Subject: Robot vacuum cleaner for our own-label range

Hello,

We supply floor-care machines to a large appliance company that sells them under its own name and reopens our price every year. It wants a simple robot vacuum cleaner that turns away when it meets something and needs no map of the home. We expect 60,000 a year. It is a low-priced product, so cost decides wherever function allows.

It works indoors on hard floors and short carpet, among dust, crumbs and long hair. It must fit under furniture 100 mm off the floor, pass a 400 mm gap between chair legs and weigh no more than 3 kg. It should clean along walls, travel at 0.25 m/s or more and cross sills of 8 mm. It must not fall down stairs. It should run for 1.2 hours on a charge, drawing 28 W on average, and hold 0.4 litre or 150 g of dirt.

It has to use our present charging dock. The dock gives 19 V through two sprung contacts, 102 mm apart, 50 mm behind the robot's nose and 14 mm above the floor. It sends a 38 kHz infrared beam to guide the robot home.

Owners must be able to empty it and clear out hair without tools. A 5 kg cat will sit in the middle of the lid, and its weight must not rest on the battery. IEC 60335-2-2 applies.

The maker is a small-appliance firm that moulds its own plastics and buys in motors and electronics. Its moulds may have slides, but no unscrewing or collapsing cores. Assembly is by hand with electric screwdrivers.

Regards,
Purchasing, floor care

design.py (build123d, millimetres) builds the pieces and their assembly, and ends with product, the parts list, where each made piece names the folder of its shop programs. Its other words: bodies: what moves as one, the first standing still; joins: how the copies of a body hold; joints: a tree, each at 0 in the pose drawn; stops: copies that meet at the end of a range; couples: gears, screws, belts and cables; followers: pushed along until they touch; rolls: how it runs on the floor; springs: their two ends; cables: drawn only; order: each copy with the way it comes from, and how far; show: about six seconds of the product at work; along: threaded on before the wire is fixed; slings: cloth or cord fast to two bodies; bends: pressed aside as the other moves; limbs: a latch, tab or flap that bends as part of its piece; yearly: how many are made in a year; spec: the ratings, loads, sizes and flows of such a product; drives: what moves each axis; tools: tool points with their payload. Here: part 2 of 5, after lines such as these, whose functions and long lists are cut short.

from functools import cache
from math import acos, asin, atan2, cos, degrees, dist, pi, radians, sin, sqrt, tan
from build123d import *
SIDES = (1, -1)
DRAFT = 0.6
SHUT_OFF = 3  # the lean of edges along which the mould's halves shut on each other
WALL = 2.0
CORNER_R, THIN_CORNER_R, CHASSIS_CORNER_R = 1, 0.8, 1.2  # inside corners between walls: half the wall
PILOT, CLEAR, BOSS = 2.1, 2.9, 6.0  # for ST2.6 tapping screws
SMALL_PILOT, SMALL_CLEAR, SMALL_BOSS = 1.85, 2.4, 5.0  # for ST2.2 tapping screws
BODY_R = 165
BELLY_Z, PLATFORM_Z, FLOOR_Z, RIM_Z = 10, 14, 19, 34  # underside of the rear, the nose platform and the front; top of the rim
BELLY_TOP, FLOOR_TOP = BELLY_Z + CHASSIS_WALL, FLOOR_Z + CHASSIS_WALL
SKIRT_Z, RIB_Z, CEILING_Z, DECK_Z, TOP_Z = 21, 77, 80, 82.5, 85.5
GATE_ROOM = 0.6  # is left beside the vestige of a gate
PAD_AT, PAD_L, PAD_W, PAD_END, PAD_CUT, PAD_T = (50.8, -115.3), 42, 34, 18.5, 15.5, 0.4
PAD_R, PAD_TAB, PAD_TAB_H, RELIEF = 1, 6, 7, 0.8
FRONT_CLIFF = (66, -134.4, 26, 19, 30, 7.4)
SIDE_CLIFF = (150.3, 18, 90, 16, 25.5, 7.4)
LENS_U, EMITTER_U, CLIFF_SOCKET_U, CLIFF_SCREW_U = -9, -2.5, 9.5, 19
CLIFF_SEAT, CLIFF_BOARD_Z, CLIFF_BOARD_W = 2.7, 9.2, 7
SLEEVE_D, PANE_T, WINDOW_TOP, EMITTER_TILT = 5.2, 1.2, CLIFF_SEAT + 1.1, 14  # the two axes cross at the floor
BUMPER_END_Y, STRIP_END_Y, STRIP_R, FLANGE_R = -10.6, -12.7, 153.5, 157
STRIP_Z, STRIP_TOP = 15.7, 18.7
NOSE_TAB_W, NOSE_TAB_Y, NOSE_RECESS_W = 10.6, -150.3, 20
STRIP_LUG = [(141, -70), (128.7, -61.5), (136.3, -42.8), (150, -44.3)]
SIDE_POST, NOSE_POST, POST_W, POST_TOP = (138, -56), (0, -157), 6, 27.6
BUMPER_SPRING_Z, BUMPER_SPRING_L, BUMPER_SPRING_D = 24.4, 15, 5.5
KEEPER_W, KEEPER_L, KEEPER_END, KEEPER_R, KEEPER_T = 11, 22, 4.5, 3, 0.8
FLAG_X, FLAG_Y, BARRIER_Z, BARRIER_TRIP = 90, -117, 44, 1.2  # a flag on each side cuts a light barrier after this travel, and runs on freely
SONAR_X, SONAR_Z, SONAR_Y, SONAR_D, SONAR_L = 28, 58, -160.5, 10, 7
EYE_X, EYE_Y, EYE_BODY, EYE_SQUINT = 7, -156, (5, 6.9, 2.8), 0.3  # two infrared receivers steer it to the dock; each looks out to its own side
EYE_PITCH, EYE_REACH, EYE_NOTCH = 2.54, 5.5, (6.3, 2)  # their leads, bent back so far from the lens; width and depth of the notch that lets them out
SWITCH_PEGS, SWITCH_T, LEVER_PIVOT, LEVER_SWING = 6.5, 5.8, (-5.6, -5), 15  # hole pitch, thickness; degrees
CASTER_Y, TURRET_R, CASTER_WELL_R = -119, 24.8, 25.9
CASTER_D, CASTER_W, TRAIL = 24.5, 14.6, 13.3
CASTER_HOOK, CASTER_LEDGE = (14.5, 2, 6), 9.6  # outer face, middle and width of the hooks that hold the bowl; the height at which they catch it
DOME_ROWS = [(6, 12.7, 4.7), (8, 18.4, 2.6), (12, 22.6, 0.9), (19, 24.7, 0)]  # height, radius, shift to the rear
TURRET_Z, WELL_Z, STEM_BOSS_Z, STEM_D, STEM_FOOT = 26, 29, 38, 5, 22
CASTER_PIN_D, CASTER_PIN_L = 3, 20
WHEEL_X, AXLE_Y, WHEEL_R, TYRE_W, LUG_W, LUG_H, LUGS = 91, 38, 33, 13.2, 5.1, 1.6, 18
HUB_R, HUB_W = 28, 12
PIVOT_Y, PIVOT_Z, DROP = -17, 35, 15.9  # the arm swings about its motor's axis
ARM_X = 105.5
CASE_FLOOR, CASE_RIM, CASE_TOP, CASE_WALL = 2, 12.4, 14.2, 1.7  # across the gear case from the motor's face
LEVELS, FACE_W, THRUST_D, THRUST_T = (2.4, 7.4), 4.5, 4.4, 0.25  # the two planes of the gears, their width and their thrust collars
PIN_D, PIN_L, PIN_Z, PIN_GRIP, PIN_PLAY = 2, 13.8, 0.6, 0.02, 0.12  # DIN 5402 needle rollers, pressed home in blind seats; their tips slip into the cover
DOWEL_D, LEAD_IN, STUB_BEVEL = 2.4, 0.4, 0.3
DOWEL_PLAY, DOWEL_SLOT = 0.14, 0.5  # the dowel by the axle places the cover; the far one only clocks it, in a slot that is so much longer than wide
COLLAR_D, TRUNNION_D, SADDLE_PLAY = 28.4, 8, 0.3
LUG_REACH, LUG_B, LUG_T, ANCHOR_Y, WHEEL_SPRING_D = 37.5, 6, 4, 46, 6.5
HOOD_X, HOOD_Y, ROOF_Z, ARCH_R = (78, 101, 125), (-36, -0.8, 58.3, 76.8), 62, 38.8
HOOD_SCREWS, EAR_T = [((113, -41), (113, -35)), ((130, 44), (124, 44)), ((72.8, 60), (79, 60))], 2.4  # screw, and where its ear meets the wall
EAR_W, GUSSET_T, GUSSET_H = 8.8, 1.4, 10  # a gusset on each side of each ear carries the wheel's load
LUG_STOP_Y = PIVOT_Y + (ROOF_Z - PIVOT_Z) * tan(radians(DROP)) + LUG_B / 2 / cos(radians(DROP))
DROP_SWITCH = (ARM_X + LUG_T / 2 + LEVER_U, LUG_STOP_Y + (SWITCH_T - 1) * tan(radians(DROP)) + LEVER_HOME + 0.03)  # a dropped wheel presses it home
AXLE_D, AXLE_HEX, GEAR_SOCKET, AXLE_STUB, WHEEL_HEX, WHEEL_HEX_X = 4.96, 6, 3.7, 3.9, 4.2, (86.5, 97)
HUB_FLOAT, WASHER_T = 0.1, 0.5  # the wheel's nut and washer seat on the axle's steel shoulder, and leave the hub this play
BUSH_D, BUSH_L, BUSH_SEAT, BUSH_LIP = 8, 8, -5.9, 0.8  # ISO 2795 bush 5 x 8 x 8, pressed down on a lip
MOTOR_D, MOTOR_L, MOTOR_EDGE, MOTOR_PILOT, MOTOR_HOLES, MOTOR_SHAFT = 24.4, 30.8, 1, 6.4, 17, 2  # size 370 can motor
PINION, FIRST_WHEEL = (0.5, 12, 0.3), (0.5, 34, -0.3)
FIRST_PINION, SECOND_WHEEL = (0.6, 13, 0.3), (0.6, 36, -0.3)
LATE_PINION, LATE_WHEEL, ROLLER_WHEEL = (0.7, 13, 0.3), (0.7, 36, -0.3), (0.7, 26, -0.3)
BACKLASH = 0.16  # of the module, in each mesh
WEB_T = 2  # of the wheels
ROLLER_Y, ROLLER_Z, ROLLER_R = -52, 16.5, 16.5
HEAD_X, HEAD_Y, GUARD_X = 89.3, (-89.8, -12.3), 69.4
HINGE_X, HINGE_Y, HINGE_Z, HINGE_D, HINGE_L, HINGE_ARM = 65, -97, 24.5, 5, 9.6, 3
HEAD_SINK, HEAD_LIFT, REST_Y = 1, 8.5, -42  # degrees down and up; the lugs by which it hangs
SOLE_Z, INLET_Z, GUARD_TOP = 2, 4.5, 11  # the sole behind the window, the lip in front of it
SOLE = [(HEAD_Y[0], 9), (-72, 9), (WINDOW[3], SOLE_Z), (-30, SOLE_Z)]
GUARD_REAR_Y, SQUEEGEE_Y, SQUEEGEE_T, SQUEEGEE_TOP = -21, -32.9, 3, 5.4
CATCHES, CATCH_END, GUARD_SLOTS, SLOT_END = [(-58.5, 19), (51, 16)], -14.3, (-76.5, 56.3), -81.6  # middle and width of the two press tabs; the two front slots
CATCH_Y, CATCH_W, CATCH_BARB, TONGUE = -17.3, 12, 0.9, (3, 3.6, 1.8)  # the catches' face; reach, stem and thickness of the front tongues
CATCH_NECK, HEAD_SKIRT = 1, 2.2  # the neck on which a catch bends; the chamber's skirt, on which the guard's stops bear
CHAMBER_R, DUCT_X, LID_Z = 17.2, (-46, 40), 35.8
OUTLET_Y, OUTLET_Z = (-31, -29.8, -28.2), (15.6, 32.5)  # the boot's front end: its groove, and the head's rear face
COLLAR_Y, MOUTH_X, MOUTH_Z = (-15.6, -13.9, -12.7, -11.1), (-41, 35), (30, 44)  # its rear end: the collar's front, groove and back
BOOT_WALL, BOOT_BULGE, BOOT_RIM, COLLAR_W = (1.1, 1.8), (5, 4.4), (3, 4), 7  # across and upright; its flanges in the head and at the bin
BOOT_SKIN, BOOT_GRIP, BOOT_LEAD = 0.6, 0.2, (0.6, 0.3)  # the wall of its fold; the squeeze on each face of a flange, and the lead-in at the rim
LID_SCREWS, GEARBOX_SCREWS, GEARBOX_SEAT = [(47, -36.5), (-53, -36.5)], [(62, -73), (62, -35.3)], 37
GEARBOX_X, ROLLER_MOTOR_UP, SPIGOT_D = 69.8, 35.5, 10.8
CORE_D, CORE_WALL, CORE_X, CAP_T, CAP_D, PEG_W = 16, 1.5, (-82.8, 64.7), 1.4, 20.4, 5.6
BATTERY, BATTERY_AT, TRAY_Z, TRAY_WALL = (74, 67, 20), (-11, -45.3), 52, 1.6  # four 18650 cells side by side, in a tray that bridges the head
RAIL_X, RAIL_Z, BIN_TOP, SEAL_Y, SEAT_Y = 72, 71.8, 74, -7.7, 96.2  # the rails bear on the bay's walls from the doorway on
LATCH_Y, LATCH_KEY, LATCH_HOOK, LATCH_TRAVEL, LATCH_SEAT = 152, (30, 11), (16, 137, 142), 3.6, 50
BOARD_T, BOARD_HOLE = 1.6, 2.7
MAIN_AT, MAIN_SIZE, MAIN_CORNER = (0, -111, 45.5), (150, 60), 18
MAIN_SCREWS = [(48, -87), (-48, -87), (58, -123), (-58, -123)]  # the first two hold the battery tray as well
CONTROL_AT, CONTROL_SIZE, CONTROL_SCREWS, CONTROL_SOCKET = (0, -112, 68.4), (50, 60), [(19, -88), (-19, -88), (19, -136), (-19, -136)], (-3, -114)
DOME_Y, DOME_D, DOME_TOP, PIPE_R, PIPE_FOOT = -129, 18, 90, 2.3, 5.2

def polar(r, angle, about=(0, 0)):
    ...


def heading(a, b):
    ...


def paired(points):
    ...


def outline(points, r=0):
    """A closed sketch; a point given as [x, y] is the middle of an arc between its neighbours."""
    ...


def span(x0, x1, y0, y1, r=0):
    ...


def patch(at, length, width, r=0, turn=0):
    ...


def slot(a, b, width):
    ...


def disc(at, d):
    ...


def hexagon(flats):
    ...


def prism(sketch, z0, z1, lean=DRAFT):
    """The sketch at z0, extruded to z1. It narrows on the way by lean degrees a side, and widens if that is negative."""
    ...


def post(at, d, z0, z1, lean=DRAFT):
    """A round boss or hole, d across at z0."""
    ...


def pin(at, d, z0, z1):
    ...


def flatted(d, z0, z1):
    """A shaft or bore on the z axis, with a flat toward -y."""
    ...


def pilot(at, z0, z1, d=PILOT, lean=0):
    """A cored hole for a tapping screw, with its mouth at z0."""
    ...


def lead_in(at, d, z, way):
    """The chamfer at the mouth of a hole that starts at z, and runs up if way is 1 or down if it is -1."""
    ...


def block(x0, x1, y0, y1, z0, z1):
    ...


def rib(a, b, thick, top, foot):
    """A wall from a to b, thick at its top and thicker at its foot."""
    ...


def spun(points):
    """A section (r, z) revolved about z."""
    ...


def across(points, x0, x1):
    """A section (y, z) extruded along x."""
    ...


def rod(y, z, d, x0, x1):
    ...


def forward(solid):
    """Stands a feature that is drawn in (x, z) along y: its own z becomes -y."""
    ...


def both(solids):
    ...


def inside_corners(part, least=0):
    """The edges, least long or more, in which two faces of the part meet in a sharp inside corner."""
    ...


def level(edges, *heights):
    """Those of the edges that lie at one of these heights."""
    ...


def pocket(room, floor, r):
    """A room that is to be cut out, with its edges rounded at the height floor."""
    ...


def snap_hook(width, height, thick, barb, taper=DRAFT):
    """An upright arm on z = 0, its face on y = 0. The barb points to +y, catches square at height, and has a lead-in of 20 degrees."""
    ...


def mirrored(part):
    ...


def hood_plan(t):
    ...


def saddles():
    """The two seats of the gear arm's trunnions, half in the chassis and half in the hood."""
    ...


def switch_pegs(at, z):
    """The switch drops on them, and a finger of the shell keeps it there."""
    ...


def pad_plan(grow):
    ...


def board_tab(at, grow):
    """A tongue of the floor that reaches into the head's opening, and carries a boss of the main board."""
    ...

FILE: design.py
@cache
def make_dome():
    """Infrared dome; it stands on the control board, and its shoulder lies under the shell.

    The polished cone in its roof turns a level beam from any side down the light pipe, by total reflection, on to the receiver."""
    r, shoulder, top = DOME_D / 2, CEILING_Z - 0.2 - CONTROL_AT[2] - BOARD_T, DOME_TOP - CONTROL_AT[2] - BOARD_T
    with BuildPart() as dome:
        add(spun([(r - 0.6, 0), (r + 1.3, 0), (r + 1.15, shoulder), (r, shoulder), (r - 0.1, top - 0.5), (r - 0.6, top), (PIPE_R, top), (0, top - PIPE_R),
                  (0, PIPE_FOOT), (PIPE_R - 0.4, PIPE_FOOT), (PIPE_R, top - 1.6), (r - 1.7, top - 1.6), (r - 1.55, shoulder - 1), (r - 0.7, shoulder - 2.5)]))
    return dome.part


# ---------------------------------------------------------------- bumper

BUMPER_OUTSIDE = [(FLANGE_R, 14.2), (161.5, 15.4), [164, 17.1], (BODY_R, 20), (BODY_R, 74), [164, 77.4], (161, 79.6)]
BUMPER_INSIDE = [(161, 77), [162.25, 75.4], (162.7, 73.5), (162.7, 20), [162.15, 18.3], (161, 17.2), (FLANGE_R, STRIP_Z)]
GATE_PAD = (8, 1.6)  # a flat on the upper flange
SONARS = [(s * SONAR_X, SONAR_Z) for s in SIDES]


def bumper_horns():
    """The openings in front of the sonars and of the infrared receivers."""
    return [*(forward(post(at, SONAR_D - 2, -SONAR_Y, 170, -6)) for at in SONARS),
            *(forward(post((s * (EYE_X + EYE_SQUINT), SONAR_Z), 4.8, EYE_BODY[2] - EYE_Y, 170, -2)) for s in SIDES)]


@cache
def make_bumper():
    top_r, top_z = BUMPER_OUTSIDE[-1]
    with BuildPart() as fittings:
        add([forward(post(at, SONAR_D + 3.4, -SONAR_Y - SONAR_L + 1, BODY_R, -DRAFT)) for at in SONARS])
        add([forward(prism(patch((s * EYE_X, SONAR_Z), EYE_BODY[0] + 3.6, EYE_BODY[1] + 3, 1), -EYE_Y, BODY_R, -DRAFT)) for s in SIDES])
        add([forward(prism(patch((s * FLAG_X, BARRIER_Z + SWITCH_T / 2), 2, 4), -FLAG_Y, BODY_R, -DRAFT)) for s in SIDES])
        add(pin((0, 0), 2 * BODY_R - 2, 0, TOP_Z), mode=Mode.INTERSECT)
    with BuildPart() as bumper:
        add(spun(BUMPER_OUTSIDE + BUMPER_INSIDE).rotate(Axis.Z, -7))
        add(block(-170, 170, BUMPER_END_Y, 170, 0, TOP_Z), mode=Mode.SUBTRACT)
        add([fittings.part, block(-GATE_PAD[0] / 2, GATE_PAD[0] / 2, -GATE_PAD[1] - top_r, -top_r, top_z - 1.6, top_z)])
        add([forward(post(at, SONAR_D - 0.06, -SONAR_Y, 150, -0.5)) for at in SONARS] + bumper_horns(), mode=Mode.SUBTRACT)
        add([forward(prism(patch((s * EYE_X, SONAR_Z), EYE_BODY[0] + 0.1, EYE_BODY[1] + 0.1), EYE_BODY[2] - EYE_Y, 150, -DRAFT)) for s in SIDES], mode=Mode.SUBTRACT)
        add([forward(prism(patch((s * EYE_X, SONAR_Z + EYE_REACH), EYE_NOTCH[0], EYE_REACH), EYE_NOTCH[1] - EYE_Y, 150, -DRAFT)) for s in SIDES], mode=Mode.SUBTRACT)
    return bumper.part


@cache
def make_bumper_strip():
    """The pale strip under the chassis. Its three posts run in slots of the floor."""
    slope = (BUMPER_INSIDE[-2][1] - STRIP_Z) / (BUMPER_INSIDE[-2][0] - FLANGE_R)
    with BuildPart() as strip:
        add(spun([(STRIP_R, STRIP_Z), (FLANGE_R, STRIP_Z), (160, STRIP_Z + slope * (160 - FLANGE_R)), (160, STRIP_TOP), (STRIP_R, STRIP_TOP)]).rotate(Axis.Z, -7))
        add(block(-170, 170, STRIP_END_Y, 170, 0, TOP_Z), mode=Mode.SUBTRACT)
        with BuildSketch() as lug:
            add(outline(STRIP_LUG))
            fillet(lug.vertices().sort_by(Axis.X)[:2], 3)
        add([*both([prism(lug.sketch & disc((0, 0), 2 * STRIP_R + 2), STRIP_Z, STRIP_TOP, 0)]),
             block(-NOSE_TAB_W / 2, NOSE_TAB_W / 2, -STRIP_R - 1, NOSE_TAB_Y, STRIP_Z, STRIP_TOP)])
        add([prism(patch(at, POST_W, POST_W, 0.8), STRIP_TOP, POST_TOP) for at in paired([SIDE_POST])] + [post(NOSE_POST, POST_W - 0.2, STRIP_TOP, POST_TOP)])
        add([pilot(at, POST_TOP, STRIP_TOP - 0.8, lean=DRAFT) for at in (*paired([SIDE_POST]), NOSE_POST)], mode=Mode.SUBTRACT)
    return strip.part


@cache
def make_keeper():
    """Holds a bumper post up and covers its spring, or closes the seats of a trunnion of the head."""
    with BuildPart() as keeper:
        with BuildSketch():
            add(span(-KEEPER_W / 2, KEEPER_W / 2, -KEEPER_END, KEEPER_L - KEEPER_END, KEEPER_R))
            Circle(CLEAR / 2, mode=Mode.SUBTRACT)
        extrude(amount=KEEPER_T)
    return keeper.part


def coil(outer, wire, length):
    with BuildPart() as spring:
        with BuildSketch():
            Circle(outer / 2)
            Circle(outer / 2 - wire, mode=Mode.SUBTRACT)
        extrude(amount=length)
    return spring.part


BUMPER_SPRING = (BUMPER_SPRING_D, 0.4, BUMPER_SPRING_L)  # outside, wire, fitted length
WHEEL_SPRING = (WHEEL_SPRING_D, 0.8, ANCHOR_Y - PIVOT_Y - LUG_B / 2)
LATCH_SPRING = (9, 0.6, BIN_TOP - WALL - LATCH_SEAT)


def make_bumper_spring():
    return coil(*BUMPER_SPRING)


def make_wheel_spring():
    return coil(*WHEEL_SPRING)


def make_latch_spring():
    return coil(*LATCH_SPRING)


# ---------------------------------------------------------------- fittings of the underside

def tabbed_plate(plan, length, thick, tab_w, tab_h):
    """A flat contact with a tab bent up at each end of its length; the bends have a radius of one thickness."""
    x, r = length / 2, 2 * thick
    bend = [(x - r, 0), list(polar(r, -45, (x - r, r))), (x, r), (x, tab_h), (x - thick, tab_h), (x - thick, r), list(polar(thick, -45, (x - r, r))), (x - r, thick)]
    with BuildPart() as plate:
        with BuildSketch():
            add(plan)
            with Locations((x, 0), (-x, 0)):
                Rectangle(2 * r, tab_w + 2 * RELIEF, mode=Mode.SUBTRACT)
        extrude(amount=thick)
        add(both([forward(prism(outline(bend), -tab_w / 2, tab_w / 2, 0))]))
    return plate.part


@cache
def make_charging_pad():
    return tabbed_plate(pad_plan(0), PAD_L, PAD_T, PAD_TAB, PAD_TAB_H)


def emitter_room(z):
    """The LED's chamber at height z; it widens upward, and leaves room for the LED's slant."""
    return prism(span(LENS_U + SLEEVE_D / 2 + 1, EMITTER_U + 2.3, -2.1, 2.1, 1), z, CLIFF_BOARD_Z + 1, -DRAFT)


def cliff_window(length, width):
    """Its face lies on z = 0. It is tinted, and clear to infrared: the LED shines through a thin pane, and the receiver's sleeve passes through the hole."""
    with BuildPart() as window:
        add([prism(patch((0, 0), length, width), 0, CLIFF_SEAT, 0), prism(patch((0, 0), length + 2, width + 2), CLIFF_SEAT, WINDOW_TOP, 0)])
        add([post((LENS_U, 0), SLEEVE_D + 0.1, 0, CLIFF_BOARD_Z, -DRAFT), emitter_room(PANE_T)], mode=Mode.SUBTRACT)
    return window.part


@cache
def make_cliff_holder():
    """Black, with one chamber for the LED and one for the receiver, whose sleeve reaches the window's face: only light from the floor gets across."""
    with BuildPart() as holder:
        add([prism(span(LENS_U - 3.7, EMITTER_U + 4, -CLIFF_BOARD_W / 2, CLIFF_BOARD_W / 2, 1), WINDOW_TOP, CLIFF_BOARD_Z),
             post((LENS_U, 0), SLEEVE_D, 0, WINDOW_TOP, -DRAFT)])
        add([emitter_room(WINDOW_TOP), post((LENS_U, 0), 3.15, 0, CLIFF_BOARD_Z, -DRAFT), pin((LENS_U, 0), 4.1, CLIFF_BOARD_Z - 1.3, CLIFF_BOARD_Z)], mode=Mode.SUBTRACT)
    return holder.part


@cache
def make_front_window():
    return cliff_window(*FRONT_CLIFF[4:])


@cache
def make_side_window():
    return cliff_window(*SIDE_CLIFF[4:])


# ---------------------------------------------------------------- caster, built about its swivel

def dome_body(t):
    with BuildPart() as body:
        for k, (z, r, shift) in enumerate(DOME_ROWS):
            with BuildSketch(Plane.XY.offset(z + t * (1, 0.85, 0.5, 0)[k])):
                with Locations((0, shift)):
                    Circle(r - t * (0.2, 0.55, 0.9, 1)[k])
        loft()
        add(post((0, 0), 2 * (DOME_ROWS[-1][1] - t), DOME_ROWS[-1][0], TURRET_Z + t, -DRAFT - 0.2))
    return body.part


def caster_slot():
    half = CASTER_W / 2 + 0.45
    return prism(outline([(-half, 30), (-half, 1.8), [0, 0], (half, 1.8), (half, 30)]), SOLE_Z - 0.1, TURRET_Z + 1, -SHUT_OFF)


def caster_keel(t):
    """The bowl's keel ahead of the wheel, t inside its skin. It slides up a sill, and lifts the wheel on to the edge."""
    with BuildPart() as keel:
        add(across([(-16, 9 + t), (-2, SOLE_Z + t), (3, SOLE_Z + t), (3, 9 + t)], -10, 10))
        add(prism(patch((0, -6), 13 - 2 * t, 30), 10 + t, SOLE_Z - 1, 10), mode=Mode.INTERSECT)
    return keel.part


def caster_hook():
    """It hangs from the turret and catches under a ledge of the bowl. Its barb slopes both ways, so that a pull on the wheel frees the bowl."""
    (x, y, width), z = CASTER_HOOK, CASTER_LEDGE
    with BuildPart() as hook:
        add(forward(prism(outline([(x - 1.4, z - 2.9), (x - 0.3, z - 2.9), (x + 0.8, z - 0.9), (x + 0.8, z - 0.7), (x, z + 0.1), (x + 0.2, TURRET_Z + 0.5),
                                   (x - 1.7, TURRET_Z + 0.5)]), -20, 20, 0)))
        add(prism(patch((x, y), 12, width), TURRET_Z + 1, z - 4), mode=Mode.INTERSECT)
    return hook.part


def hook_room(inner, outer, side, z0, z1, lean):
    """A block round each hook, which stands out from the hook's outer face and from its sides by so much."""
    x, y, width = CASTER_HOOK
    return both([prism(span(x - inner, x + outer, y - width / 2 - side, y + width / 2 + side), z0, z1, lean)])


@cache
def make_caster_dome():
    half, axle = CASTER_W / 2 + 0.45, CASTER_D / 2
    with BuildPart() as inside:
        add(hook_room(4.2, 2.8, 2, CASTER_LEDGE + WALL, 5, -DRAFT))
        add(both([rib((half + 0.4, TRAIL), (CASTER_PIN_L / 2 + 2, TRAIL), 2.4, axle - CASTER_PIN_D / 2, 5)]))
        add(dome_body(1), mode=Mode.INTERSECT)
    with BuildPart() as dome:
        add([dome_body(0), caster_keel(0)])
        add([dome_body(1.8), caster_keel(1.8)], mode=Mode.SUBTRACT)
        add(inside.part)
        # the hooks' windows, and the pockets below them
        add([caster_slot(), *hook_room(2.5, 0.2, 0.3, CASTER_LEDGE - 0.1, CASTER_LEDGE + WALL + 1, -DRAFT),
             *hook_room(2.6, 1.2, 0.4, CASTER_LEDGE, 0, -1)], mode=Mode.SUBTRACT)
    return dome.part


@cache
def make_caster_top():
    half, axle, end, seat = CASTER_W / 2 + 0.3, CASTER_D / 2, CASTER_PIN_L / 2 + 0.35, CASTER_PIN_D + 0.06
    with BuildPart() as top:
        add([pin((0, 0), 2 * TURRET_R, TURRET_Z, TURRET_Z + WALL), post((0, 0), 9, WELL_Z, TURRET_Z, -DRAFT), post((0, 0), 9, STEM_FOOT, TURRET_Z, -DRAFT)])
        add(both([caster_hook()]))
        add(both([prism(span(half + 0.2, end + 1.4, TRAIL - 3.2, TRAIL + 3.2), axle - 0.4, TURRET_Z, -DRAFT)]))
        add([post(polar(TURRET_R - 3.3, a), 2.4, TURRET_Z, TURRET_Z - 2.5, 4) for a in (-90, 30, 150)])
        add([rod(TRAIL, axle, seat, -end, end), block(-end, end, TRAIL - seat / 2, TRAIL + seat / 2, 5, axle),
             pin((0, 0), STEM_D - 0.06, 0, WELL_Z)], mode=Mode.SUBTRACT)
    return top.part


@cache
def make_caster_roller():
    r, half, bore = CASTER_D / 2, CASTER_W / 2, CASTER_PIN_D / 2 + 0.1
    with BuildPart() as roller:
        add(spun([(bore, 0), (bore + 0.07, half), (3.6, half), (3.7, 1), (r - 2.5, 1), (r - 2.8 + 0.45, half - 0.3), (r - 1.3, half - 0.3), [r - 0.33, half / 2], (r, 0),
                  [r - 0.33, -half / 2], (r - 1.3, 0.3 - half), (r - 2.8 + 0.45, 0.3 - half), (r - 2.5, -1), (3.7, -1), (3.6, -half), (bore + 0.07, -half)]))
        fillet(inside_corners(roller.part), CORNER_R)
    return roller.part


STEM_GROOVE = (4, STEM_BOSS_Z + 0.1, STEM_BOSS_Z + 0.85)  # for a DIN 6799 4 clip
STEM_TOP, STEM_HEAD = STEM_BOSS_Z + 2.4, (7.5, 1.5)


@cache
def make_caster_stem():
    """Its knurl is pressed into the turret, up to the head."""
    r, (groove, z0, z1), (head, thick) = STEM_D / 2, STEM_GROOVE, STEM_HEAD
    with BuildPart() as stem:
        add(spun([(0, STEM_FOOT - thick), (head / 2, STEM_FOOT - thick), (head / 2, STEM_FOOT), (r, STEM_FOOT), (r, z0), (groove / 2, z0), (groove / 2, z1), (r, z1),
                  (r, STEM_TOP - 0.5), (r - 0.5, STEM_TOP), (0, STEM_TOP)]))
    return stem.part


# ---------------------------------------------------------------- gears

def tip_radius(gear):
    module, count, shift = gear
    return module * (count / 2 + 1 + shift)


def centres(a, b):
    return a[0] * (a[1] + b[1]) / 2


@cache
def teeth(gear):
    """The outline of an involute spur gear of 20 degrees, with a tooth on its x axis."""
    module, count, shift = gear
    pressure, involute = radians(20), lambda a: tan(a) - a
    base, root, tip = module * count / 2 * cos(pressure), module * (count / 2 - 1.25 + shift), tip_radius(gear)
    half = lambda r: degrees((pi / 2 + 2 * shift * tan(pressure) - BACKLASH / 2) / count + involute(pressure) - involute(acos(min(base / r, 1))))
    start = base if base > root + 0.3 * module else root
    middle, points = (start + tip) / 2, []
    for k in range(count):
        a = 360 * k / count
        foot = [root] * (start > root)
        points += [*(polar(r, a - half(r)) for r in (*foot, start)), list(polar(middle, a - half(middle))), polar(tip, a - half(tip)),
                   polar(tip, a + half(tip)), list(polar(middle, a + half(middle))), *(polar(r, a + half(r)) for r in (start, *foot))]
    return outline(points)


def meshed(turn, gear, at, other, other_at):
    """The angle at which the other gear stands in mesh with one that stands at turn."""
    way = heading(at, other_at)
    return way + 180 + (way - turn) * gear[1] / other[1] + 180 / other[1]


def elbow(a, reach_a, b, reach_b):
    """The point left of the line from a to b that lies at these distances from them."""
    return polar(reach_a, heading(a, b) + degrees(acos((reach_a ** 2 + dist(a, b) ** 2 - reach_b ** 2) / (2 * reach_a * dist(a, b)))), a)


def lightening(gear, hub):
    """The ring that is cored out of a wheel's free face, down to a web."""
    outer = gear[0] * (gear[1] / 2 - 1.25 + gear[2]) - 1.7
    return spun([(hub, -1), (outer, -1), (outer - 0.2, FACE_W - WEB_T), (hub + 0.2, FACE_W - WEB_T)])


def compound_gear(wheel, pinion):
    """Wheel and pinion in one, with a thrust collar at each end; it turns on a 2 mm pin."""
    top = LEVELS[1] - LEVELS[0] + FACE_W
    with BuildPart() as gear:
        extrude(teeth(wheel), FACE_W)
        extrude(Pos(Z=FACE_W) * teeth(pinion), top - FACE_W)
        add([pin((0, 0), THRUST_D, 0, -THRUST_T), pin((0, 0), THRUST_D, top, top + THRUST_T)])
        add([lightening(wheel, 2.6), pin((0, 0), PIN_D + 0.14, -1, top + 1)], mode=Mode.SUBTRACT)
    return gear.part


@cache
def make_pinion():
    """Pressed on the motor's flatted shaft; its long hub bears on the cover, so that it can't walk off."""
    top = LEVELS[1] - LEVELS[0] + FACE_W + THRUST_T
    with BuildPart() as gear:
        extrude(teeth(PINION), FACE_W)
        add(post((0, 0), THRUST_D + 0.1, FACE_W, top))
        add([flatted(MOTOR_SHAFT - 0.06, 0, FACE_W), post((0, 0), MOTOR_SHAFT + 0.6, 0, 0.4, 45), post((0, 0), 1.3, FACE_W, top)], mode=Mode.SUBTRACT)
    return gear.part


@cache
def make_first_gear():
    return compound_gear(FIRST_WHEEL, FIRST_PINION)


@cache
def make_second_gear():
    return compound_gear(SECOND_WHEEL, LATE_PINION)


@cache
def make_third_gear():
    return compound_gear(LATE_WHEEL, LATE_PINION)


@cache
def make_output_gear():
    """Slips on the axle's hexagon; the floor of its socket lies between that hexagon's end and the cover."""
    with BuildPart() as gear:
        extrude(teeth(LATE_WHEEL), FACE_W)
        add(pin((0, 0), 10, FACE_W, FACE_W + THRUST_T))
        add([lightening(LATE_WHEEL, 5.6), prism(hexagon(AXLE_HEX + 0.1), 0, GEAR_SOCKET, 0.5), pin((0, 0), AXLE_STUB + 0.2, 0, FACE_W + 1),
             prism(hexagon(AXLE_HEX + 2 * LEAD_IN), 0, LEAD_IN + 0.1, 45)], mode=Mode.SUBTRACT)
    return gear.part


ROLLER_STUB_END, PEG_END = 15.4, -10.9  # from the motor's face; from the gear's


@cache
def make_roller_gear():
    """The last gear of the roller's drive, with its two journals and the square peg that turns the roller."""
    with BuildPart() as gear:
        extrude(teeth(ROLLER_WHEEL), FACE_W)
        add([post((0, 0), 8, 0, -4.6, 0.5), prism(patch((0, 0), PEG_W, PEG_W, 0.5), -4.6, PEG_END, 2), post((0, 0), 3.9, FACE_W, ROLLER_STUB_END - LEVELS[0], 0.5)])
        add([Pos(Z=FACE_W) * Rot(X=180) * lightening(ROLLER_WHEEL, 3), post((0, 0), 2.4, PEG_END, FACE_W - 2, 0.5)], mode=Mode.SUBTRACT)
    return gear.part


# ---------------------------------------------------------------- gear arm: drawn flat, the motor's face on z = 0 and its axis at the origin

AXLE_AT = (AXLE_Y - PIVOT_Y, WHEEL_R - PIVOT_Z)
FIRST_AT = polar(centres(PINION, FIRST_WHEEL), 20)
THIRD_AT = polar(centres(LATE_PINION, LATE_WHEEL), 145, AXLE_AT)
SECOND_AT = elbow(FIRST_AT, centres(FIRST_PINION, SECOND_WHEEL), THIRD_AT, centres(LATE_PINION, LATE_WHEEL))
ARM_PINS, PIN_END = [FIRST_AT, SECOND_AT, THIRD_AT], PIN_Z + PIN_L + 0.2
ARM_MOTOR_SCREWS = [polar(MOTOR_HOLES / 2, 20 + a) for a in (90, 270)]
LOBE_R, MOTOR_LOBE_R = tip_radius(LATE_WHEEL) + 0.5, 12.2
ARM_EARS = [polar(MOTOR_LOBE_R + 3, 140), polar(MOTOR_LOBE_R + 3, -70, SECOND_AT), polar(LOBE_R + 3, 75, AXLE_AT),
            polar(MOTOR_LOBE_R + 3, heading((0, 0), SECOND_AT) + 90, (SECOND_AT[0] * 0.7, SECOND_AT[1] * 0.7))]
ARM_DOWELS = [(ARM_EARS[0], polar(MOTOR_LOBE_R + 3, 120)), (ARM_EARS[2], polar(LOBE_R + 3, 56, AXLE_AT))]  # each beside its ear
THIRD_TURN = meshed(0, LATE_WHEEL, AXLE_AT, LATE_PINION, THIRD_AT)
SECOND_TURN = meshed(THIRD_TURN, LATE_WHEEL, THIRD_AT, LATE_PINION, SECOND_AT)

FIRST_TURN = meshed(SECOND_TURN, SECOND_WHEEL, SECOND_AT, FIRST_PINION, FIRST_AT)
PINION_TURN = meshed(FIRST_TURN, FIRST_WHEEL, FIRST_AT, PINION, (0, 0))


def arm_plan(grow, ears=False):
    with BuildSketch() as plan:
        add([slot((0, 0), SECOND_AT, 2 * (MOTOR_LOBE_R + grow)), disc(THIRD_AT, 2 * (LOBE_R + grow)), disc(AXLE_AT, 2 * (LOBE_R + grow))])
        if ears:
            add([*(disc(at, SMALL_BOSS) for at in ARM_EARS[1::2]), *(slot(ear, dowel, SMALL_BOSS) for ear, dowel in ARM_DOWELS)])
    return plan.sketch


def motor_holes(at, screws):
    return [pin(at, MOTOR_PILOT + 0.1, 0, CASE_FLOOR), *(pin(p, 3.3, 0, CASE_FLOOR) for p in screws)]


def pin_seats(pins):
    return [feature for at in pins for feature in (pin(at, PIN_D - PIN_GRIP, PIN_Z, CASE_FLOOR), post(at, PIN_D + 0.4, CASE_FLOOR, CASE_FLOOR - 0.3, 45))]


def pin_sockets(pins):
    return [feature for at in pins for feature in (pin(at, PIN_D + PIN_PLAY, CASE_RIM, PIN_END), lead_in(at, PIN_D + PIN_PLAY, CASE_RIM, 1))]


@cache
def make_gear_case():
    play = HOOD_X[1] + WALL + 0.3 - ARM_X
    with BuildSketch() as room:
        add(arm_plan(0))
        offset(amount=WALL)
        offset(amount=-WALL)
    with BuildPart() as case:
        add(prism(arm_plan(CASE_WALL, ears=True), CASE_RIM, 0, -DRAFT))
        add(prism(outline([(-LUG_B / 2 - 2, 12), (LUG_B / 2, 12), (LUG_B / 2, LUG_REACH), [0, LUG_REACH + LUG_B / 2], (-LUG_B / 2, LUG_REACH)]), 0, LUG_T))
        add([post((0, 0), COLLAR_D, 0, HOOD_X[1] - ARM_X, 0.5), post(AXLE_AT, BUSH_D + 2.8, 0, BUSH_SEAT - BUSH_LIP)])
        add([prism(patch(polar(COLLAR_D / 2 - 0.2, a), 2.2, 6, turn=a), 0, play, 0) for a in (90, 200)])
        add([pin(at, DOWEL_D, CASE_RIM, CASE_TOP - 0.1) for _, at in ARM_DOWELS])
        add([pocket(prism(room.sketch, CASE_RIM, CASE_FLOOR), CASE_FLOOR, THIN_CORNER_R), pocket(post((0, 0), MOTOR_D + 0.4, 0, -6, -DRAFT), 0, THIN_CORNER_R),
             pin((0, LUG_REACH), 2.4, 0, LUG_T), pin(AXLE_AT, BUSH_D - 0.07, BUSH_SEAT, CASE_FLOOR), pin(AXLE_AT, AXLE_D + 0.6, BUSH_SEAT - BUSH_LIP, 0),
             *motor_holes((0, 0), ARM_MOTOR_SCREWS), lead_in(AXLE_AT, BUSH_D, CASE_FLOOR, -1), *pin_seats(ARM_PINS),
             *(pilot(at, CASE_RIM, 2.5, SMALL_PILOT, DRAFT) for at in ARM_EARS)], mode=Mode.SUBTRACT)
    return case.part


@cache
def make_right_gear_case():
    return mirrored(make_gear_case())


@cache
def make_gear_cover():
    shoulder, end = HOOD_X[2] - WALL - 0.3 - ARM_X, HOOD_X[2] - ARM_X
    (_, far), (_, near), hole = *ARM_DOWELS, DOWEL_D + DOWEL_PLAY
    with BuildPart() as cover:
        add(prism(arm_plan(CASE_WALL, ears=True), CASE_RIM, CASE_TOP, 0))
        add([post((0, 0), TRUNNION_D + 3, CASE_TOP, shoulder, 5), pin((0, 0), TRUNNION_D, shoulder, end), *(pin(at, 4.8, CASE_TOP, PIN_END + 1.1) for at in ARM_PINS)])
        add([post((0, 0), 5, end, CASE_TOP, 3), *pin_sockets(ARM_PINS), *(pin(at, SMALL_CLEAR, CASE_RIM, CASE_TOP) for at in ARM_EARS)], mode=Mode.SUBTRACT)
        for at, d in ((AXLE_AT, AXLE_STUB + 0.2), (near, hole)):
            add([pin(at, d, CASE_RIM, CASE_TOP), lead_in(at, d - 0.2, CASE_RIM, 1)], mode=Mode.SUBTRACT)
        ends = [polar(k * DOWEL_SLOT / 2, heading(far, near), far) for k in (1, -1)]
        add([prism(slot(*ends, hole), CASE_RIM, CASE_TOP, 0), prism(slot(*ends, hole + 2 * LEAD_IN - 0.2), CASE_RIM, CASE_RIM + LEAD_IN, 45)], mode=Mode.SUBTRACT)
    return cover.part


@cache
def make_right_gear_cover():
    return mirrored(make_gear_cover())


AXLE_Z = dict(tip=WHEEL_HEX_X[0] - 5.5 - ARM_X, nut=WHEEL_HEX_X[0] - HUB_FLOAT - ARM_X, journal=WHEEL_HEX_X[1] - ARM_X, collar=CASE_FLOOR + 0.2,
              stub=LEVELS[1] + GEAR_SOCKET, end=CASE_TOP - 0.1)


@cache
def make_axle():
    """M3 tip, hexagon for the wheel, journal for the bush, hexagon for the output gear, stub for the cover."""
    z = AXLE_Z
    with BuildPart() as axle:
        add([pin((0, 0), 3, z["tip"], z["nut"]), prism(hexagon(WHEEL_HEX), z["nut"], z["journal"], 0), pin((0, 0), AXLE_D, z["journal"], z["collar"]),
             prism(hexagon(AXLE_HEX), z["collar"], z["stub"], 0), pin((0, 0), AXLE_STUB, z["stub"], z["end"])])
        chamfer(axle.faces().sort_by(Axis.Z)[-1].edges(), STUB_BEVEL)
    return axle.part


def hub_rim(inner):
    """The hub's rim, crowned in the middle so that the tyre keys on it."""
    half = HUB_W / 2
    return [(inner, -half), (HUB_R - 0.5, -half), (HUB_R, 0), (HUB_R - 0.5, half), (inner, half)]


@cache
def make_wheel_hub():
    half, inner, z0, z1 = HUB_W / 2, HUB_R - 2.3, WHEEL_HEX_X[0] - WHEEL_X, ARM_X + BUSH_SEAT - BUSH_LIP - 0.4 - WHEEL_X
    with BuildPart() as hub:
        add(spun([*hub_rim(inner), (inner - 0.1, 1), (4.6, 1), (4.5, z1), (0, z1), (0, z0), (4.5, z0), (4.6, -1), (inner - 0.1, -1)]))
        fillet(inside_corners(hub.part), CORNER_R)
        add([rib(polar(4, a), polar(inner + 0.5, a), 1.3, z, 0) for a in range(0, 360, 60) for z in (half - 1, z0 + 0.5)])
        add([*(prism(hexagon(WHEEL_HEX + 0.04), 0, z, -0.55) for z in (z0, z1)), post((0, 0), AXLE_D + 0.1, WHEEL_HEX_X[1] - WHEEL_X, z1, -3),
             lead_in((0, 0), AXLE_D + 0.2, z1, -1)], mode=Mode.SUBTRACT)
    return hub.part


@cache
def make_tyre():
    """Two rows of lugs, the one half a pitch behind the other."""
    half, base, pitch = TYRE_W / 2, WHEEL_R - LUG_H, 360 / LUGS
    lug = [polar(base - 1, -pitch / 4 - 0.5), polar(WHEEL_R, -pitch / 4 + 0.2), list(polar(WHEEL_R, 0)), polar(WHEEL_R, pitch / 4 - 0.2),
           polar(base - 1, pitch / 4 + 0.5)]
    with BuildPart() as tyre:
        add(spun([(HUB_R - 0.5, -HUB_W / 2), (HUB_R, 0), (HUB_R - 0.5, HUB_W / 2), (HUB_R - 0.4, half), (base - 1.4, half), (base - 0.1, LUG_W + 0.3), (base, 0),
                  (base - 0.1, -LUG_W - 0.3), (base - 1.4, -half), (HUB_R - 0.4, -half)]))
        for way, start in ((1, 0), (-1, pitch / 2)):
            one = prism(outline(lug), 0, way * LUG_W)
            with PolarLocations(0, LUGS, start - 90):
                add(one)
    return tyre.part


def hood_roof(t):
    """The flat roof over the gear arm, t inside its skin."""
    y0, _, y2, _ = HOOD_Y
    section = [(y0 - 1, PIVOT_Z), (y2 + 1, PIVOT_Z), (y2 + 1, ROOF_Z - 7 - 1.4 * t), (y2 - 6 - 0.4 * t, ROOF_Z - t), (y0 + 8 + 0.4 * t, ROOF_Z - t),
               (y0 - 1, ROOF_Z - 9 - 1.4 * t)]
    with BuildPart() as roof:
        add(across(section, HOOD_X[1] - 1, HOOD_X[2] + 1))
        add(prism(span(HOOD_X[1] + t, HOOD_X[2] + 2, y0 - 2, y2 - t), PIVOT_Z, ROOF_Z + 1), mode=Mode.INTERSECT)
    return roof.part


def hood_arch(t, reach):
    with BuildPart() as arch:
        add(rod(AXLE_Y, WHEEL_R, 2 * (ARCH_R - t), HOOD_X[0] - 1, HOOD_X[2]))
        add(prism(span(HOOD_X[0] - 2, reach, -10, 90), PIVOT_Z, CEILING_Z), mode=Mode.INTERSECT)
    return arch.part


def hood_room(t):
    """The hood's body, t inside its skin; the wheel's and the arm's rooms are open to each other."""
    with BuildPart() as room:
        add([hood_arch(t, HOOD_X[1] + 0.8 - t), hood_roof(t)])
        if t:
            add(hood_arch(t, HOOD_X[1] + 5) & hood_roof(t).moved(Pos(X=-8)))
        add(prism(hood_plan(t), PIVOT_Z, CEILING_Z), mode=Mode.INTERSECT)
    return room.part


def hood_ear(at, wall):
    """A screw ear with its two gussets; it is drawn about the screw, with the hood's wall toward +x."""
    reach, side = dist(at, wall) + 0.5, (EAR_W - GUSSET_T) / 2
    with BuildPart() as ear:
        add([rib((-1, k * side), (reach, k * side), GUSSET_T - 0.2, GUSSET_H, 0) for k in (1, -1)])
        add(forward(prism(outline([(-2, 0), (reach + 1, 0), (reach + 1, GUSSET_H), (reach - 2, GUSSET_H), (-2, EAR_T - 1)]), -EAR_W, EAR_W, 0)), mode=Mode.INTERSECT)
        add(prism(outline([(reach, -side - 0.9), (reach, side + 0.9), (-1.5, side + 0.9), (-3.5, 2), (-3.5, -2), (-1.5, -side - 0.9)]), 0, EAR_T, 0))
    return Pos(*at, PIVOT_Z) * Rot(Z=heading(at, wall)) * ear.part


@cache
def make_wheel_hood():
    lug_x, bump = ARM_X + LUG_T / 2, PIVOT_Z + THIRD_AT[1] + LOBE_R + CASE_WALL
    with BuildPart() as hood:
        add(hood_room(0))
        add(hood_room(WALL), mode=Mode.SUBTRACT)
        fillet(inside_corners(hood.part), CORNER_R)
        add([hood_ear(at, wall) for at, wall in HOOD_SCREWS])
        add([rib((ARM_X + 9, PIVOT_Y + THIRD_AT[0]), (HOOD_X[2] - 1, PIVOT_Y + THIRD_AT[0]), 2, bump, ROOF_Z - 1),
             rib((lug_x - 4, ANCHOR_Y + 1.2), (lug_x + 4, ANCHOR_Y + 1.2), 2.4, PIVOT_Z + LUG_REACH + 3, ROOF_Z - 1),
             *(rib((lug_x + k * 3.2, ANCHOR_Y - 20), (lug_x + k * 3.2, ANCHOR_Y + 6), 1.3, ROOF_Z + 5.5, ROOF_Z - 1) for k in (1, -1)),
             *switch_pegs(DROP_SWITCH, ROOF_Z)])
        add([*saddles(), block(ARM_X - 0.6, ARM_X + LUG_T + 0.6, PIVOT_Y - LUG_B / 2 - 2, LUG_STOP_Y, ROOF_Z - WALL - 0.5, ROOF_Z + 1),
             prism(patch((lug_x, ANCHOR_Y), 1.2, 10), PIVOT_Z + LUG_REACH - 0.4, CEILING_Z, -4),
             *(pin(at, CLEAR, PIVOT_Z, PIVOT_Z + EAR_T) for at, _ in HOOD_SCREWS)], mode=Mode.SUBTRACT)
    return hood.part


@cache
def make_right_wheel_hood():
    return mirrored(make_wheel_hood())


# ---------------------------------------------------------------- roller head

def chamber(grow):
    """The roller's chamber: round above the axis, open below."""
    r = CHAMBER_R + grow
    with BuildPart() as room:
        add(across([(ROLLER_Y + r + 0.4, GUARD_TOP - 2), (ROLLER_Y + r, ROLLER_Z + 0.2), [ROLLER_Y, ROLLER_Z + r], (ROLLER_Y - r, ROLLER_Z + 0.2),
                    (ROLLER_Y - r - 0.4, GUARD_TOP - 2)], -HEAD_X - 3, HEAD_X))
        add(prism(span(-HEAD_X + 1.6 - 0.8 * grow, GUARD_X - 2 + grow, -80, -20), GUARD_TOP, LID_Z + 2), mode=Mode.INTERSECT)
    return room.part


RAMP = [(ROLLER_Y + CHAMBER_R + 0.2, GUARD_TOP + 1), (OUTLET_Y[0], OUTLET_Z[0])]
HEAD_DECK, DECK_END = (FLOOR_Z - WALL, FLOOR_Z), -31.5
REST_Z = FLOOR_TOP + (REST_Y - HINGE_Y) * tan(radians(HEAD_SINK))


def duct_room():
    """The way from the chamber up the ramp, the groove for the boot's flange, and the notch behind it."""
    (x0, x1), (ya, yb, yc), (side, under), rim = DUCT_X, OUTLET_Y, BOOT_WALL, BOOT_RIM[0]
    with BuildPart() as room:
        add(across([(-42, 20), *RAMP, (ya + 0.5, OUTLET_Z[0]), (ya + 0.5, 60), (-42.5, 60)], -60, 60))
        add(prism(span(x0, x1, -60, 5), GUARD_TOP, 61, -DRAFT), mode=Mode.INTERSECT)
        add([prism(span(x0 - rim, x1 + rim, ya, yb), OUTLET_Z[0] - rim, 60, -DRAFT), prism(span(x0 - side, x1 + side, yb - 0.5, yc + 1), OUTLET_Z[0] - under, 60, -DRAFT)])
    return room.part


def tongue_windows():
    """The guard's front tongues come up through them and slide forward over the deck."""
    reach, stem, thick = TONGUE
    return [block(x - thick / 2 - 0.3, x + thick / 2 + 0.3, SLOT_END - 0.4, SLOT_END + stem + reach + 1.4, GUARD_TOP, FLOOR_Z + 1) for x in GUARD_SLOTS]


def hinge_riser(z):
    """The y at which a hinge arm's front face lies at this height; it leans forward from the deck's upper edge."""
    return HEAD_Y[0] - (z - HEAD_DECK[1]) * tan(radians(SHUT_OFF))


def hinge_arm():
    """It reaches forward over the chassis' floor, and ends in a trunnion."""
    y0, low, high = HEAD_Y[0], HINGE_Z - 2.1, HINGE_Z + 1.8
    with BuildPart() as arm:
        add(across([(HINGE_Y, low), (hinge_riser(low), low), (y0, HEAD_DECK[1]), (-68, HEAD_DECK[1]), (-68, high), (HINGE_Y, high)], HINGE_X - 3, HINGE_X + 3))
        add(prism(patch((HINGE_X, -85), HINGE_ARM + 0.1, 40), HEAD_DECK[0], high + 1), mode=Mode.INTERSECT)
        add(rod(HINGE_Y, HINGE_Z, HINGE_D, HINGE_X - HINGE_L / 2, HINGE_X + HINGE_L / 2))
    return arm.part


@cache
def make_roller_housing():
    y0, (d0, d1), (x0, x1), r, (ya, _, yc) = HEAD_Y[0], HEAD_DECK, DUCT_X, SPIGOT_D / 2 + 0.1, OUTLET_Y
    duct = outline([(x0 - 2.5, -44.3), (x1 + 2.5, -44.3), (x1 + 2.5, ya - 2), (x1 + 4.4, ya - 2), (x1 + 4.4, yc), (x0 - 4.4, yc), (x0 - 4.4, ya - 2), (x0 - 2.5, ya - 2)])
    with BuildPart() as vault:
        add([block(-HEAD_X - 1, HEAD_X, y0, 0, d0, d1), chamber(WALL) & block(-100, 100, -100, 0, d0, 50)])
        fillet(inside_corners(vault.part, HEAD_X), CORNER_R)
        add(prism(span(-HEAD_X, GUARD_X, y0 - 1, DECK_END), GUARD_TOP, LID_Z + 2), mode=Mode.INTERSECT)
    with BuildPart() as head:
        # deck with two wings for the guard's catches, chamber, skirt, and the duct, which is shut down to the guard
        add([block(-HEAD_X, GUARD_X, y0, DECK_END, d0, d1), *(block(x - CATCH_W / 2 - 1, x + CATCH_W / 2 + 1, DECK_END, CATCH_Y - 0.2, d0, d1) for x, _ in CATCHES)])
        add([vault.part, prism(duct, d0, LID_Z), prism(duct, d0, GUARD_TOP)])
        add(prism(span(-HEAD_X, GUARD_X, ROLLER_Y - CHAMBER_R - HEAD_SKIRT, ROLLER_Y + CHAMBER_R + HEAD_SKIRT), d0, GUARD_TOP))
        add([*(post(at, BOSS - 0.4, LID_Z, d0, -DRAFT) for at in LID_SCREWS), *(post(at, BOSS - 0.4, GEARBOX_SEAT, d0, -DRAFT) for at in GEARBOX_SCREWS)])
        # the hinge, and the lug by which the right end hangs
        add([*both([hinge_arm()]), block(-HEAD_X - 4.5, 1 - HEAD_X, REST_Y - 7, REST_Y, REST_Z, REST_Z + 2.5)])
        add([chamber(0), duct_room(), *tongue_windows(), *(prism(board_tab(at, 0.5), d0, d1, 0) for at in MAIN_SCREWS[:2]),
             across([(ROLLER_Y + r + 0.2, GUARD_TOP - 1), (ROLLER_Y + r, ROLLER_Z + 0.1), [ROLLER_Y, ROLLER_Z + r], (ROLLER_Y - r, ROLLER_Z + 0.1),
                     (ROLLER_Y - r - 0.2, GUARD_TOP - 1)], GUARD_X - 4, GUARD_X + 1)], mode=Mode.SUBTRACT)
        fillet(inside_corners(head.part, 50).filter_by(lambda edge: edge.geom_type == GeomType.ELLIPSE or edge.length > 150 and (edge @ 0.5).Y < ROLLER_Y), THIN_CORNER_R)
        add([*(pilot(at, LID_Z, 21, lean=DRAFT) for at in LID_SCREWS), *(pilot(at, GEARBOX_SEAT, 19.5, lean=DRAFT) for at in GEARBOX_SCREWS)], mode=Mode.SUBTRACT)
    return head.part


LID_TOP = LID_Z + WALL


@cache
def make_duct_lid():
    """Closes the duct and traps the boot's flange between two ribs. Two fins on it meet the battery tray when the head is fully up."""
    (x0, x1), (ya, yb, yc), roof = DUCT_X, OUTLET_Y, OUTLET_Z[1]
    lifted = Pos(0, HINGE_Y, HINGE_Z) * Rot(X=-HEAD_LIFT) * Pos(0, -HINGE_Y, -HINGE_Z) * block(-60, 60, -60, 0, TRAY_Z, TOP_Z)
    with BuildPart() as lid:
        add([block(x0 - 4.4, x1 + 4.4, -46, yc, LID_Z, LID_TOP), *(prism(slot(at, (at[0] * 0.85, at[1]), 7), LID_Z, LID_TOP, 0) for at in LID_SCREWS)])
        add([across([(ya - 2.5, LID_Z), (ya - 1.3, roof), (ya - 0.05, roof), (ya, LID_Z)], x0 + 0.1, x1 - 0.1),
             block(x0 - 0.6, x1 + 0.6, yb, yc, roof + BOOT_WALL[1], LID_Z)])
        add([rib((x, -40), (x, -30), 1.5, TRAY_Z, LID_TOP) for x in (-35, 15)])
        add([lifted, *(pin(at, CLEAR, LID_Z, LID_TOP) for at in LID_SCREWS)], mode=Mode.SUBTRACT)
    return lid.part


BOOT_Y = (OUTLET_Y[0] - BOOT_GRIP, COLLAR_Y[2] + BOOT_GRIP)


def boot_body(side, under):
    """The boot's passage, grown by so much in its two cuffs; it bulges in the middle, so that it folds outward."""
    head, mouth = ((x0 - side, x1 + side, z0 - under, z1 + under) for (x0, x1), (z0, z1) in ((DUCT_X, OUTLET_Z), (MOUTH_X, MOUTH_Z)))
    wide, high = BOOT_BULGE
    belly = [(a + b) / 2 + more for a, b, more in zip((*DUCT_X, *OUTLET_Z), (*MOUTH_X, *MOUTH_Z), (-wide, wide, -high, high))]
    rows = [(BOOT_Y[0], head), (OUTLET_Y[2] + 0.2, head), ((OUTLET_Y[2] + COLLAR_Y[0]) / 2, belly), (COLLAR_Y[0] - 0.3, mouth), (BOOT_Y[1], mouth)]
    with BuildPart() as body:
        for y, section in rows:
            with BuildSketch(Plane.XZ.offset(-y)):
                add(span(*section))
        loft(ruled=True)
    return body.part


def boot_flange(x0, x1, groove, z0, z1):
    """Thicker than its groove, which grips it; its rim is thinner, and leads it in."""
    with BuildPart() as flange:
        add(block(x0, x1, groove[0] - BOOT_GRIP, groove[1] + BOOT_GRIP, z0, z1))
        for end in (0, -1):
            face = flange.faces().sort_by(Axis.Y)[end]
            chamfer(face.edges(), *BOOT_LEAD, reference=face)
    return flange.part


@cache
def make_duct_boot():
    """Soft sleeve, 40 Shore A, from the floating head to the fixed collar. Its cuffs taper into a thin fold, which lets the head ride up."""
    (x0, x1), (z0, z1), (m0, m1), (n0, n1), (front, rear) = DUCT_X, OUTLET_Z, MOUTH_X, MOUTH_Z, BOOT_RIM
    with BuildPart() as boot:
        add(boot_body(0, 0))
        offset(amount=BOOT_SKIN, kind=Kind.INTERSECTION)
        add(block(-100, 100, *BOOT_Y, 0, TRAY_Z), mode=Mode.INTERSECT)
        add([boot_body(*BOOT_WALL), boot_flange(x0 - front, x1 + front, OUTLET_Y[:2], z0 - front, LID_Z),
             boot_flange(m0 - rear, m1 + rear, COLLAR_Y[1:3], n0 - rear, n1 + rear)])
        add(boot_body(0, 0), mode=Mode.SUBTRACT)
    return boot.part


TRAY_FLOOR, TRAY_FOOT = TRAY_Z + WALL, MAIN_AT[2] + BOARD_T


@cache
def make_battery_tray():
    """Bridges the head. Its side walls reach up to the shell, so that a load on the lid goes round the cells."""
    (length, width, _), (cx, cy), t, (m0, m1), (y0, y1, y2, y3) = BATTERY, BATTERY_AT, TRAY_WALL, MOUTH_X, COLLAR_Y
    front, beam = cy - width / 2 - 0.2 - t, MAIN_SCREWS[0][0] + EAR_W / 2 + 0.6
    with BuildPart() as tray:
        add(prism(patch(BATTERY_AT, length + 1.2 + 2 * t, width + 0.4 + 2 * t), TRAY_Z, CEILING_Z - 0.2))
        add([pocket(prism(patch(BATTERY_AT, length + 0.4, width + 0.2), TRAY_FLOOR, CEILING_Z, -DRAFT), TRAY_FLOOR, THIN_CORNER_R),
             prism(patch(BATTERY_AT, length + 0.4, width + 20), TRAY_FLOOR + 6, CEILING_Z, -DRAFT)], mode=Mode.SUBTRACT)
        # in front: a beam with two ears, which the main board's rear screws hold
        add([prism(span(-beam, beam, front, front + t), TRAY_Z, z) for z in (TRAY_FOOT, TRAY_FLOOR + 6)])
        add([Pos(Z=TRAY_FOOT - PIVOT_Z) * hood_ear(at, (at[0], front + 0.3)) for at in MAIN_SCREWS[:2]])
        # behind: a shelf on the collar's prongs, a lip in front of each, and the two bars that close the fork over the boot's flange
        add([block(cx, m1 + COLLAR_W, y0 - 1.6, y3, TRAY_Z, TRAY_FLOOR), prism(span(m0 - BOOT_WALL[0], m1 + BOOT_WALL[0], y0, y1), TRAY_Z, MOUTH_Z[1] + BOOT_WALL[1]),
             prism(span(m0, m1, y2, y3), TRAY_Z, MOUTH_Z[1]),
             *(block(x, x + COLLAR_W - 2, y0 - 1.6, y0, TRAY_Z - 2.5, TRAY_Z) for x in (m0 - COLLAR_W, m1 + 2))])
        fillet(level(inside_corners(tray.part, width), TRAY_Z).filter_by(lambda edge: (edge @ 0.5).Y < y1 - 1), THIN_CORNER_R)
        add([pin(at, CLEAR, TRAY_FOOT, TRAY_Z) for at in MAIN_SCREWS[:2]], mode=Mode.SUBTRACT)
    return tray.part


# The roller's gearbox is drawn flat like the arm, about the roller's axis.
ROLLER_MOTOR_AT = (0, ROLLER_MOTOR_UP)
ROLLER_SECOND_AT = polar(centres(LATE_PINION, ROLLER_WHEEL), 110)
ROLLER_FIRST_AT = elbow(ROLLER_SECOND_AT, centres(FIRST_PINION, SECOND_WHEEL), ROLLER_MOTOR_AT, centres(PINION, FIRST_WHEEL))
ROLLER_PINS = [ROLLER_FIRST_AT, ROLLER_SECOND_AT]
ROLLER_MOTOR_SCREWS = [polar(MOTOR_HOLES / 2, heading(ROLLER_MOTOR_AT, ROLLER_FIRST_AT) + a, ROLLER_MOTOR_AT) for a in (90, 270)]
ROLLER_SECOND_TURN = meshed(0, ROLLER_WHEEL, (0, 0), LATE_PINION, ROLLER_SECOND_AT)
ROLLER_FIRST_TURN = meshed(ROLLER_SECOND_TURN, SECOND_WHEEL, ROLLER_SECOND_AT, FIRST_PINION, ROLLER_FIRST_AT)
ROLLER_PINION_TURN = meshed(ROLLER_FIRST_TURN, FIRST_WHEEL, ROLLER_FIRST_AT, PINION, ROLLER_MOTOR_AT)
GEARBOX_DEPTH, GEARBOX_TIES, TIE_Z = HEAD_X - GEARBOX_X, [(-27, 2), (12, 18), (15, -6)], 10


def gearbox_plan(t):
    """Its lower edge carries on the guard's sole."""
    sole = [(y - ROLLER_Y, z - ROLLER_Z) for y, z in SOLE[:3]]
    with BuildSketch() as plan:
        add(outline([*sole, (17.5, SOLE_Z - ROLLER_Z), (20.5, -11), (19.5, 24), polar(15.5, 25, ROLLER_MOTOR_AT), list(polar(15.5, 90, ROLLER_MOTOR_AT)),
                     polar(15.5, 150, ROLLER_MOTOR_AT), (-22, 28), (-22, 18), (sole[0][0], 6)]))
        if t:
            offset(amount=-t, kind=Kind.INTERSECTION)
            fillet(plan.vertices(), 3.5 - t)
    return plan.sketch


def gearbox_counterbores():
    return [post(at, 4.8, TIE_Z + WALL, GEARBOX_DEPTH + 1, -1) for at in GEARBOX_TIES]


@cache
def make_roller_gear_case():
    floor = GEARBOX_DEPTH - WALL
    with BuildPart() as case:
        add(prism(gearbox_plan(0), 0, GEARBOX_DEPTH))
        add(pocket(prism(gearbox_plan(1.8), 0, floor), floor, THIN_CORNER_R), mode=Mode.SUBTRACT)
        # a relief in the rim for the motor plate's gate
        add(prism(patch((0, gearbox_plan(2).bounding_box().max.Y), 4, 2 * GATE_ROOM), 0, CASE_FLOOR - 0.3), mode=Mode.SUBTRACT)
        add([*(post(at, 4.8, CASE_RIM, floor, -DRAFT) for at in ROLLER_PINS), post((0, 0), 7.2, CASE_RIM, floor, -DRAFT),
             *(post(at, 7.4, TIE_Z, floor, -DRAFT) for at in GEARBOX_TIES)])
        add(prism(patch(ROLLER_MOTOR_AT, THRUST_D + 1, 1.2), CASE_RIM, floor, -DRAFT))
        # the lug by which the head's left end hangs
        add(prism(span(REST_Y - ROLLER_Y - 7, REST_Y - ROLLER_Y, REST_Z - ROLLER_Z, REST_Z - ROLLER_Z + 2.5), GEARBOX_DEPTH, GEARBOX_DEPTH + 4.5, 0.5))
        add([*pin_sockets(ROLLER_PINS), *(pin(at, 1.4, PIN_END, floor) for at in ROLLER_PINS), lead_in((0, 0), 4.05, CASE_RIM, 1),
             post((0, 0), 4.05, CASE_RIM, ROLLER_STUB_END + 0.15, 0.5), pin((0, 0), 2.6, ROLLER_STUB_END, floor),
             *gearbox_counterbores(), *(pin(at, SMALL_CLEAR, TIE_Z, floor) for at in GEARBOX_TIES)], mode=Mode.SUBTRACT)
    return case.part


@cache
def make_motor_plate():
    """Closes the roller's gear case and carries its motor; two forked feet are screwed to the housing."""
    with BuildPart() as plate:
        add(prism(gearbox_plan(2), 0, CASE_FLOOR, 0))
        add([pin((0, 0), SPIGOT_D, 0, -2), *(post(at, SMALL_BOSS + 0.2, CASE_FLOOR, TIE_Z) for at in GEARBOX_TIES)])
        for x, y in GEARBOX_SCREWS:
            at, z = (y - ROLLER_Y, GEARBOX_SEAT + EAR_T / 2 - ROLLER_Z), x - GEARBOX_X
            add(prism(patch(at, 6.6, EAR_T + 0.14), 0, z - 3, 0.5))
            add(Plane.XZ * prism(outline([(at[0] + CLEAR / 2, z), [at[0], z + CLEAR / 2], (at[0] - CLEAR / 2, z), (at[0] - CLEAR / 2 - 0.1, z - 4),
                                          (at[0] + CLEAR / 2 + 0.1, z - 4)]), -at[1] - 2, -at[1] + 2, 0), mode=Mode.SUBTRACT)
        add([post((0, 0), 8.2, CASE_FLOOR, -2, 0.5), *motor_holes(ROLLER_MOTOR_AT, ROLLER_MOTOR_SCREWS),
             *pin_seats(ROLLER_PINS), *(pilot(at, TIE_Z, 1.6, SMALL_PILOT, DRAFT) for at in GEARBOX_TIES)], mode=Mode.SUBTRACT)
    return plate.part


def guard_tongue(x):
    """A rigid hook behind a front slot. It slides forward over the deck, and the guard then swings about it."""
    (reach, stem, thick), y, z = TONGUE, SLOT_END, FLOOR_Z + 0.2
    with BuildPart() as tongue:
        add(across([(y, GUARD_TOP - 0.5), (y + stem, GUARD_TOP - 0.5), (y + stem - 0.2, z + 1), (y + stem - 1.8, z + 2.6), (y - reach + 0.6, z + 2.6),
                    (y - reach, z + 0.7), (y - reach + 1.2, z), (y - 0.1, z)], x - thick, x + thick))
        add(prism(patch((x, y), thick, 20), GUARD_TOP - 0.5, z + 3), mode=Mode.INTERSECT)
    return tongue.part


def guard_catch(x, width):
    """A ribbed press tab on a thin neck. Its square barb bites harder under a pull, and lets go when the tab is pressed forward."""
    neck, ribs = GUARD_TOP - CATCH_NECK, [(CATCH_Y - 0.2, GUARD_TOP - 0.5), (CATCH_END, GUARD_TOP - 0.5), (CATCH_END - 1.2, 5.5), (CATCH_Y, 5.5)]
    with BuildPart() as catch:
        add([block(x - width / 2, x + width / 2, GUARD_REAR_Y - 1, CATCH_END, neck, GUARD_TOP),
             prism(span(x - width / 2, x + width / 2, CATCH_Y - 0.2, CATCH_Y + 1.2), neck, 6.5),
             *(across(ribs, u - 0.6, u + 0.6) for u in (x + k * (width / 2 - 0.6) for k in (-1, 0, 1))),
             Pos(x, CATCH_Y, GUARD_TOP) * Rot(Z=180) * snap_hook(CATCH_W, FLOOR_Z + 0.15 - GUARD_TOP, 1.4, CATCH_BARB)])
    return catch.part


SQUEEGEE_X = (1.4 - HEAD_X, GUARD_X - 1.4)
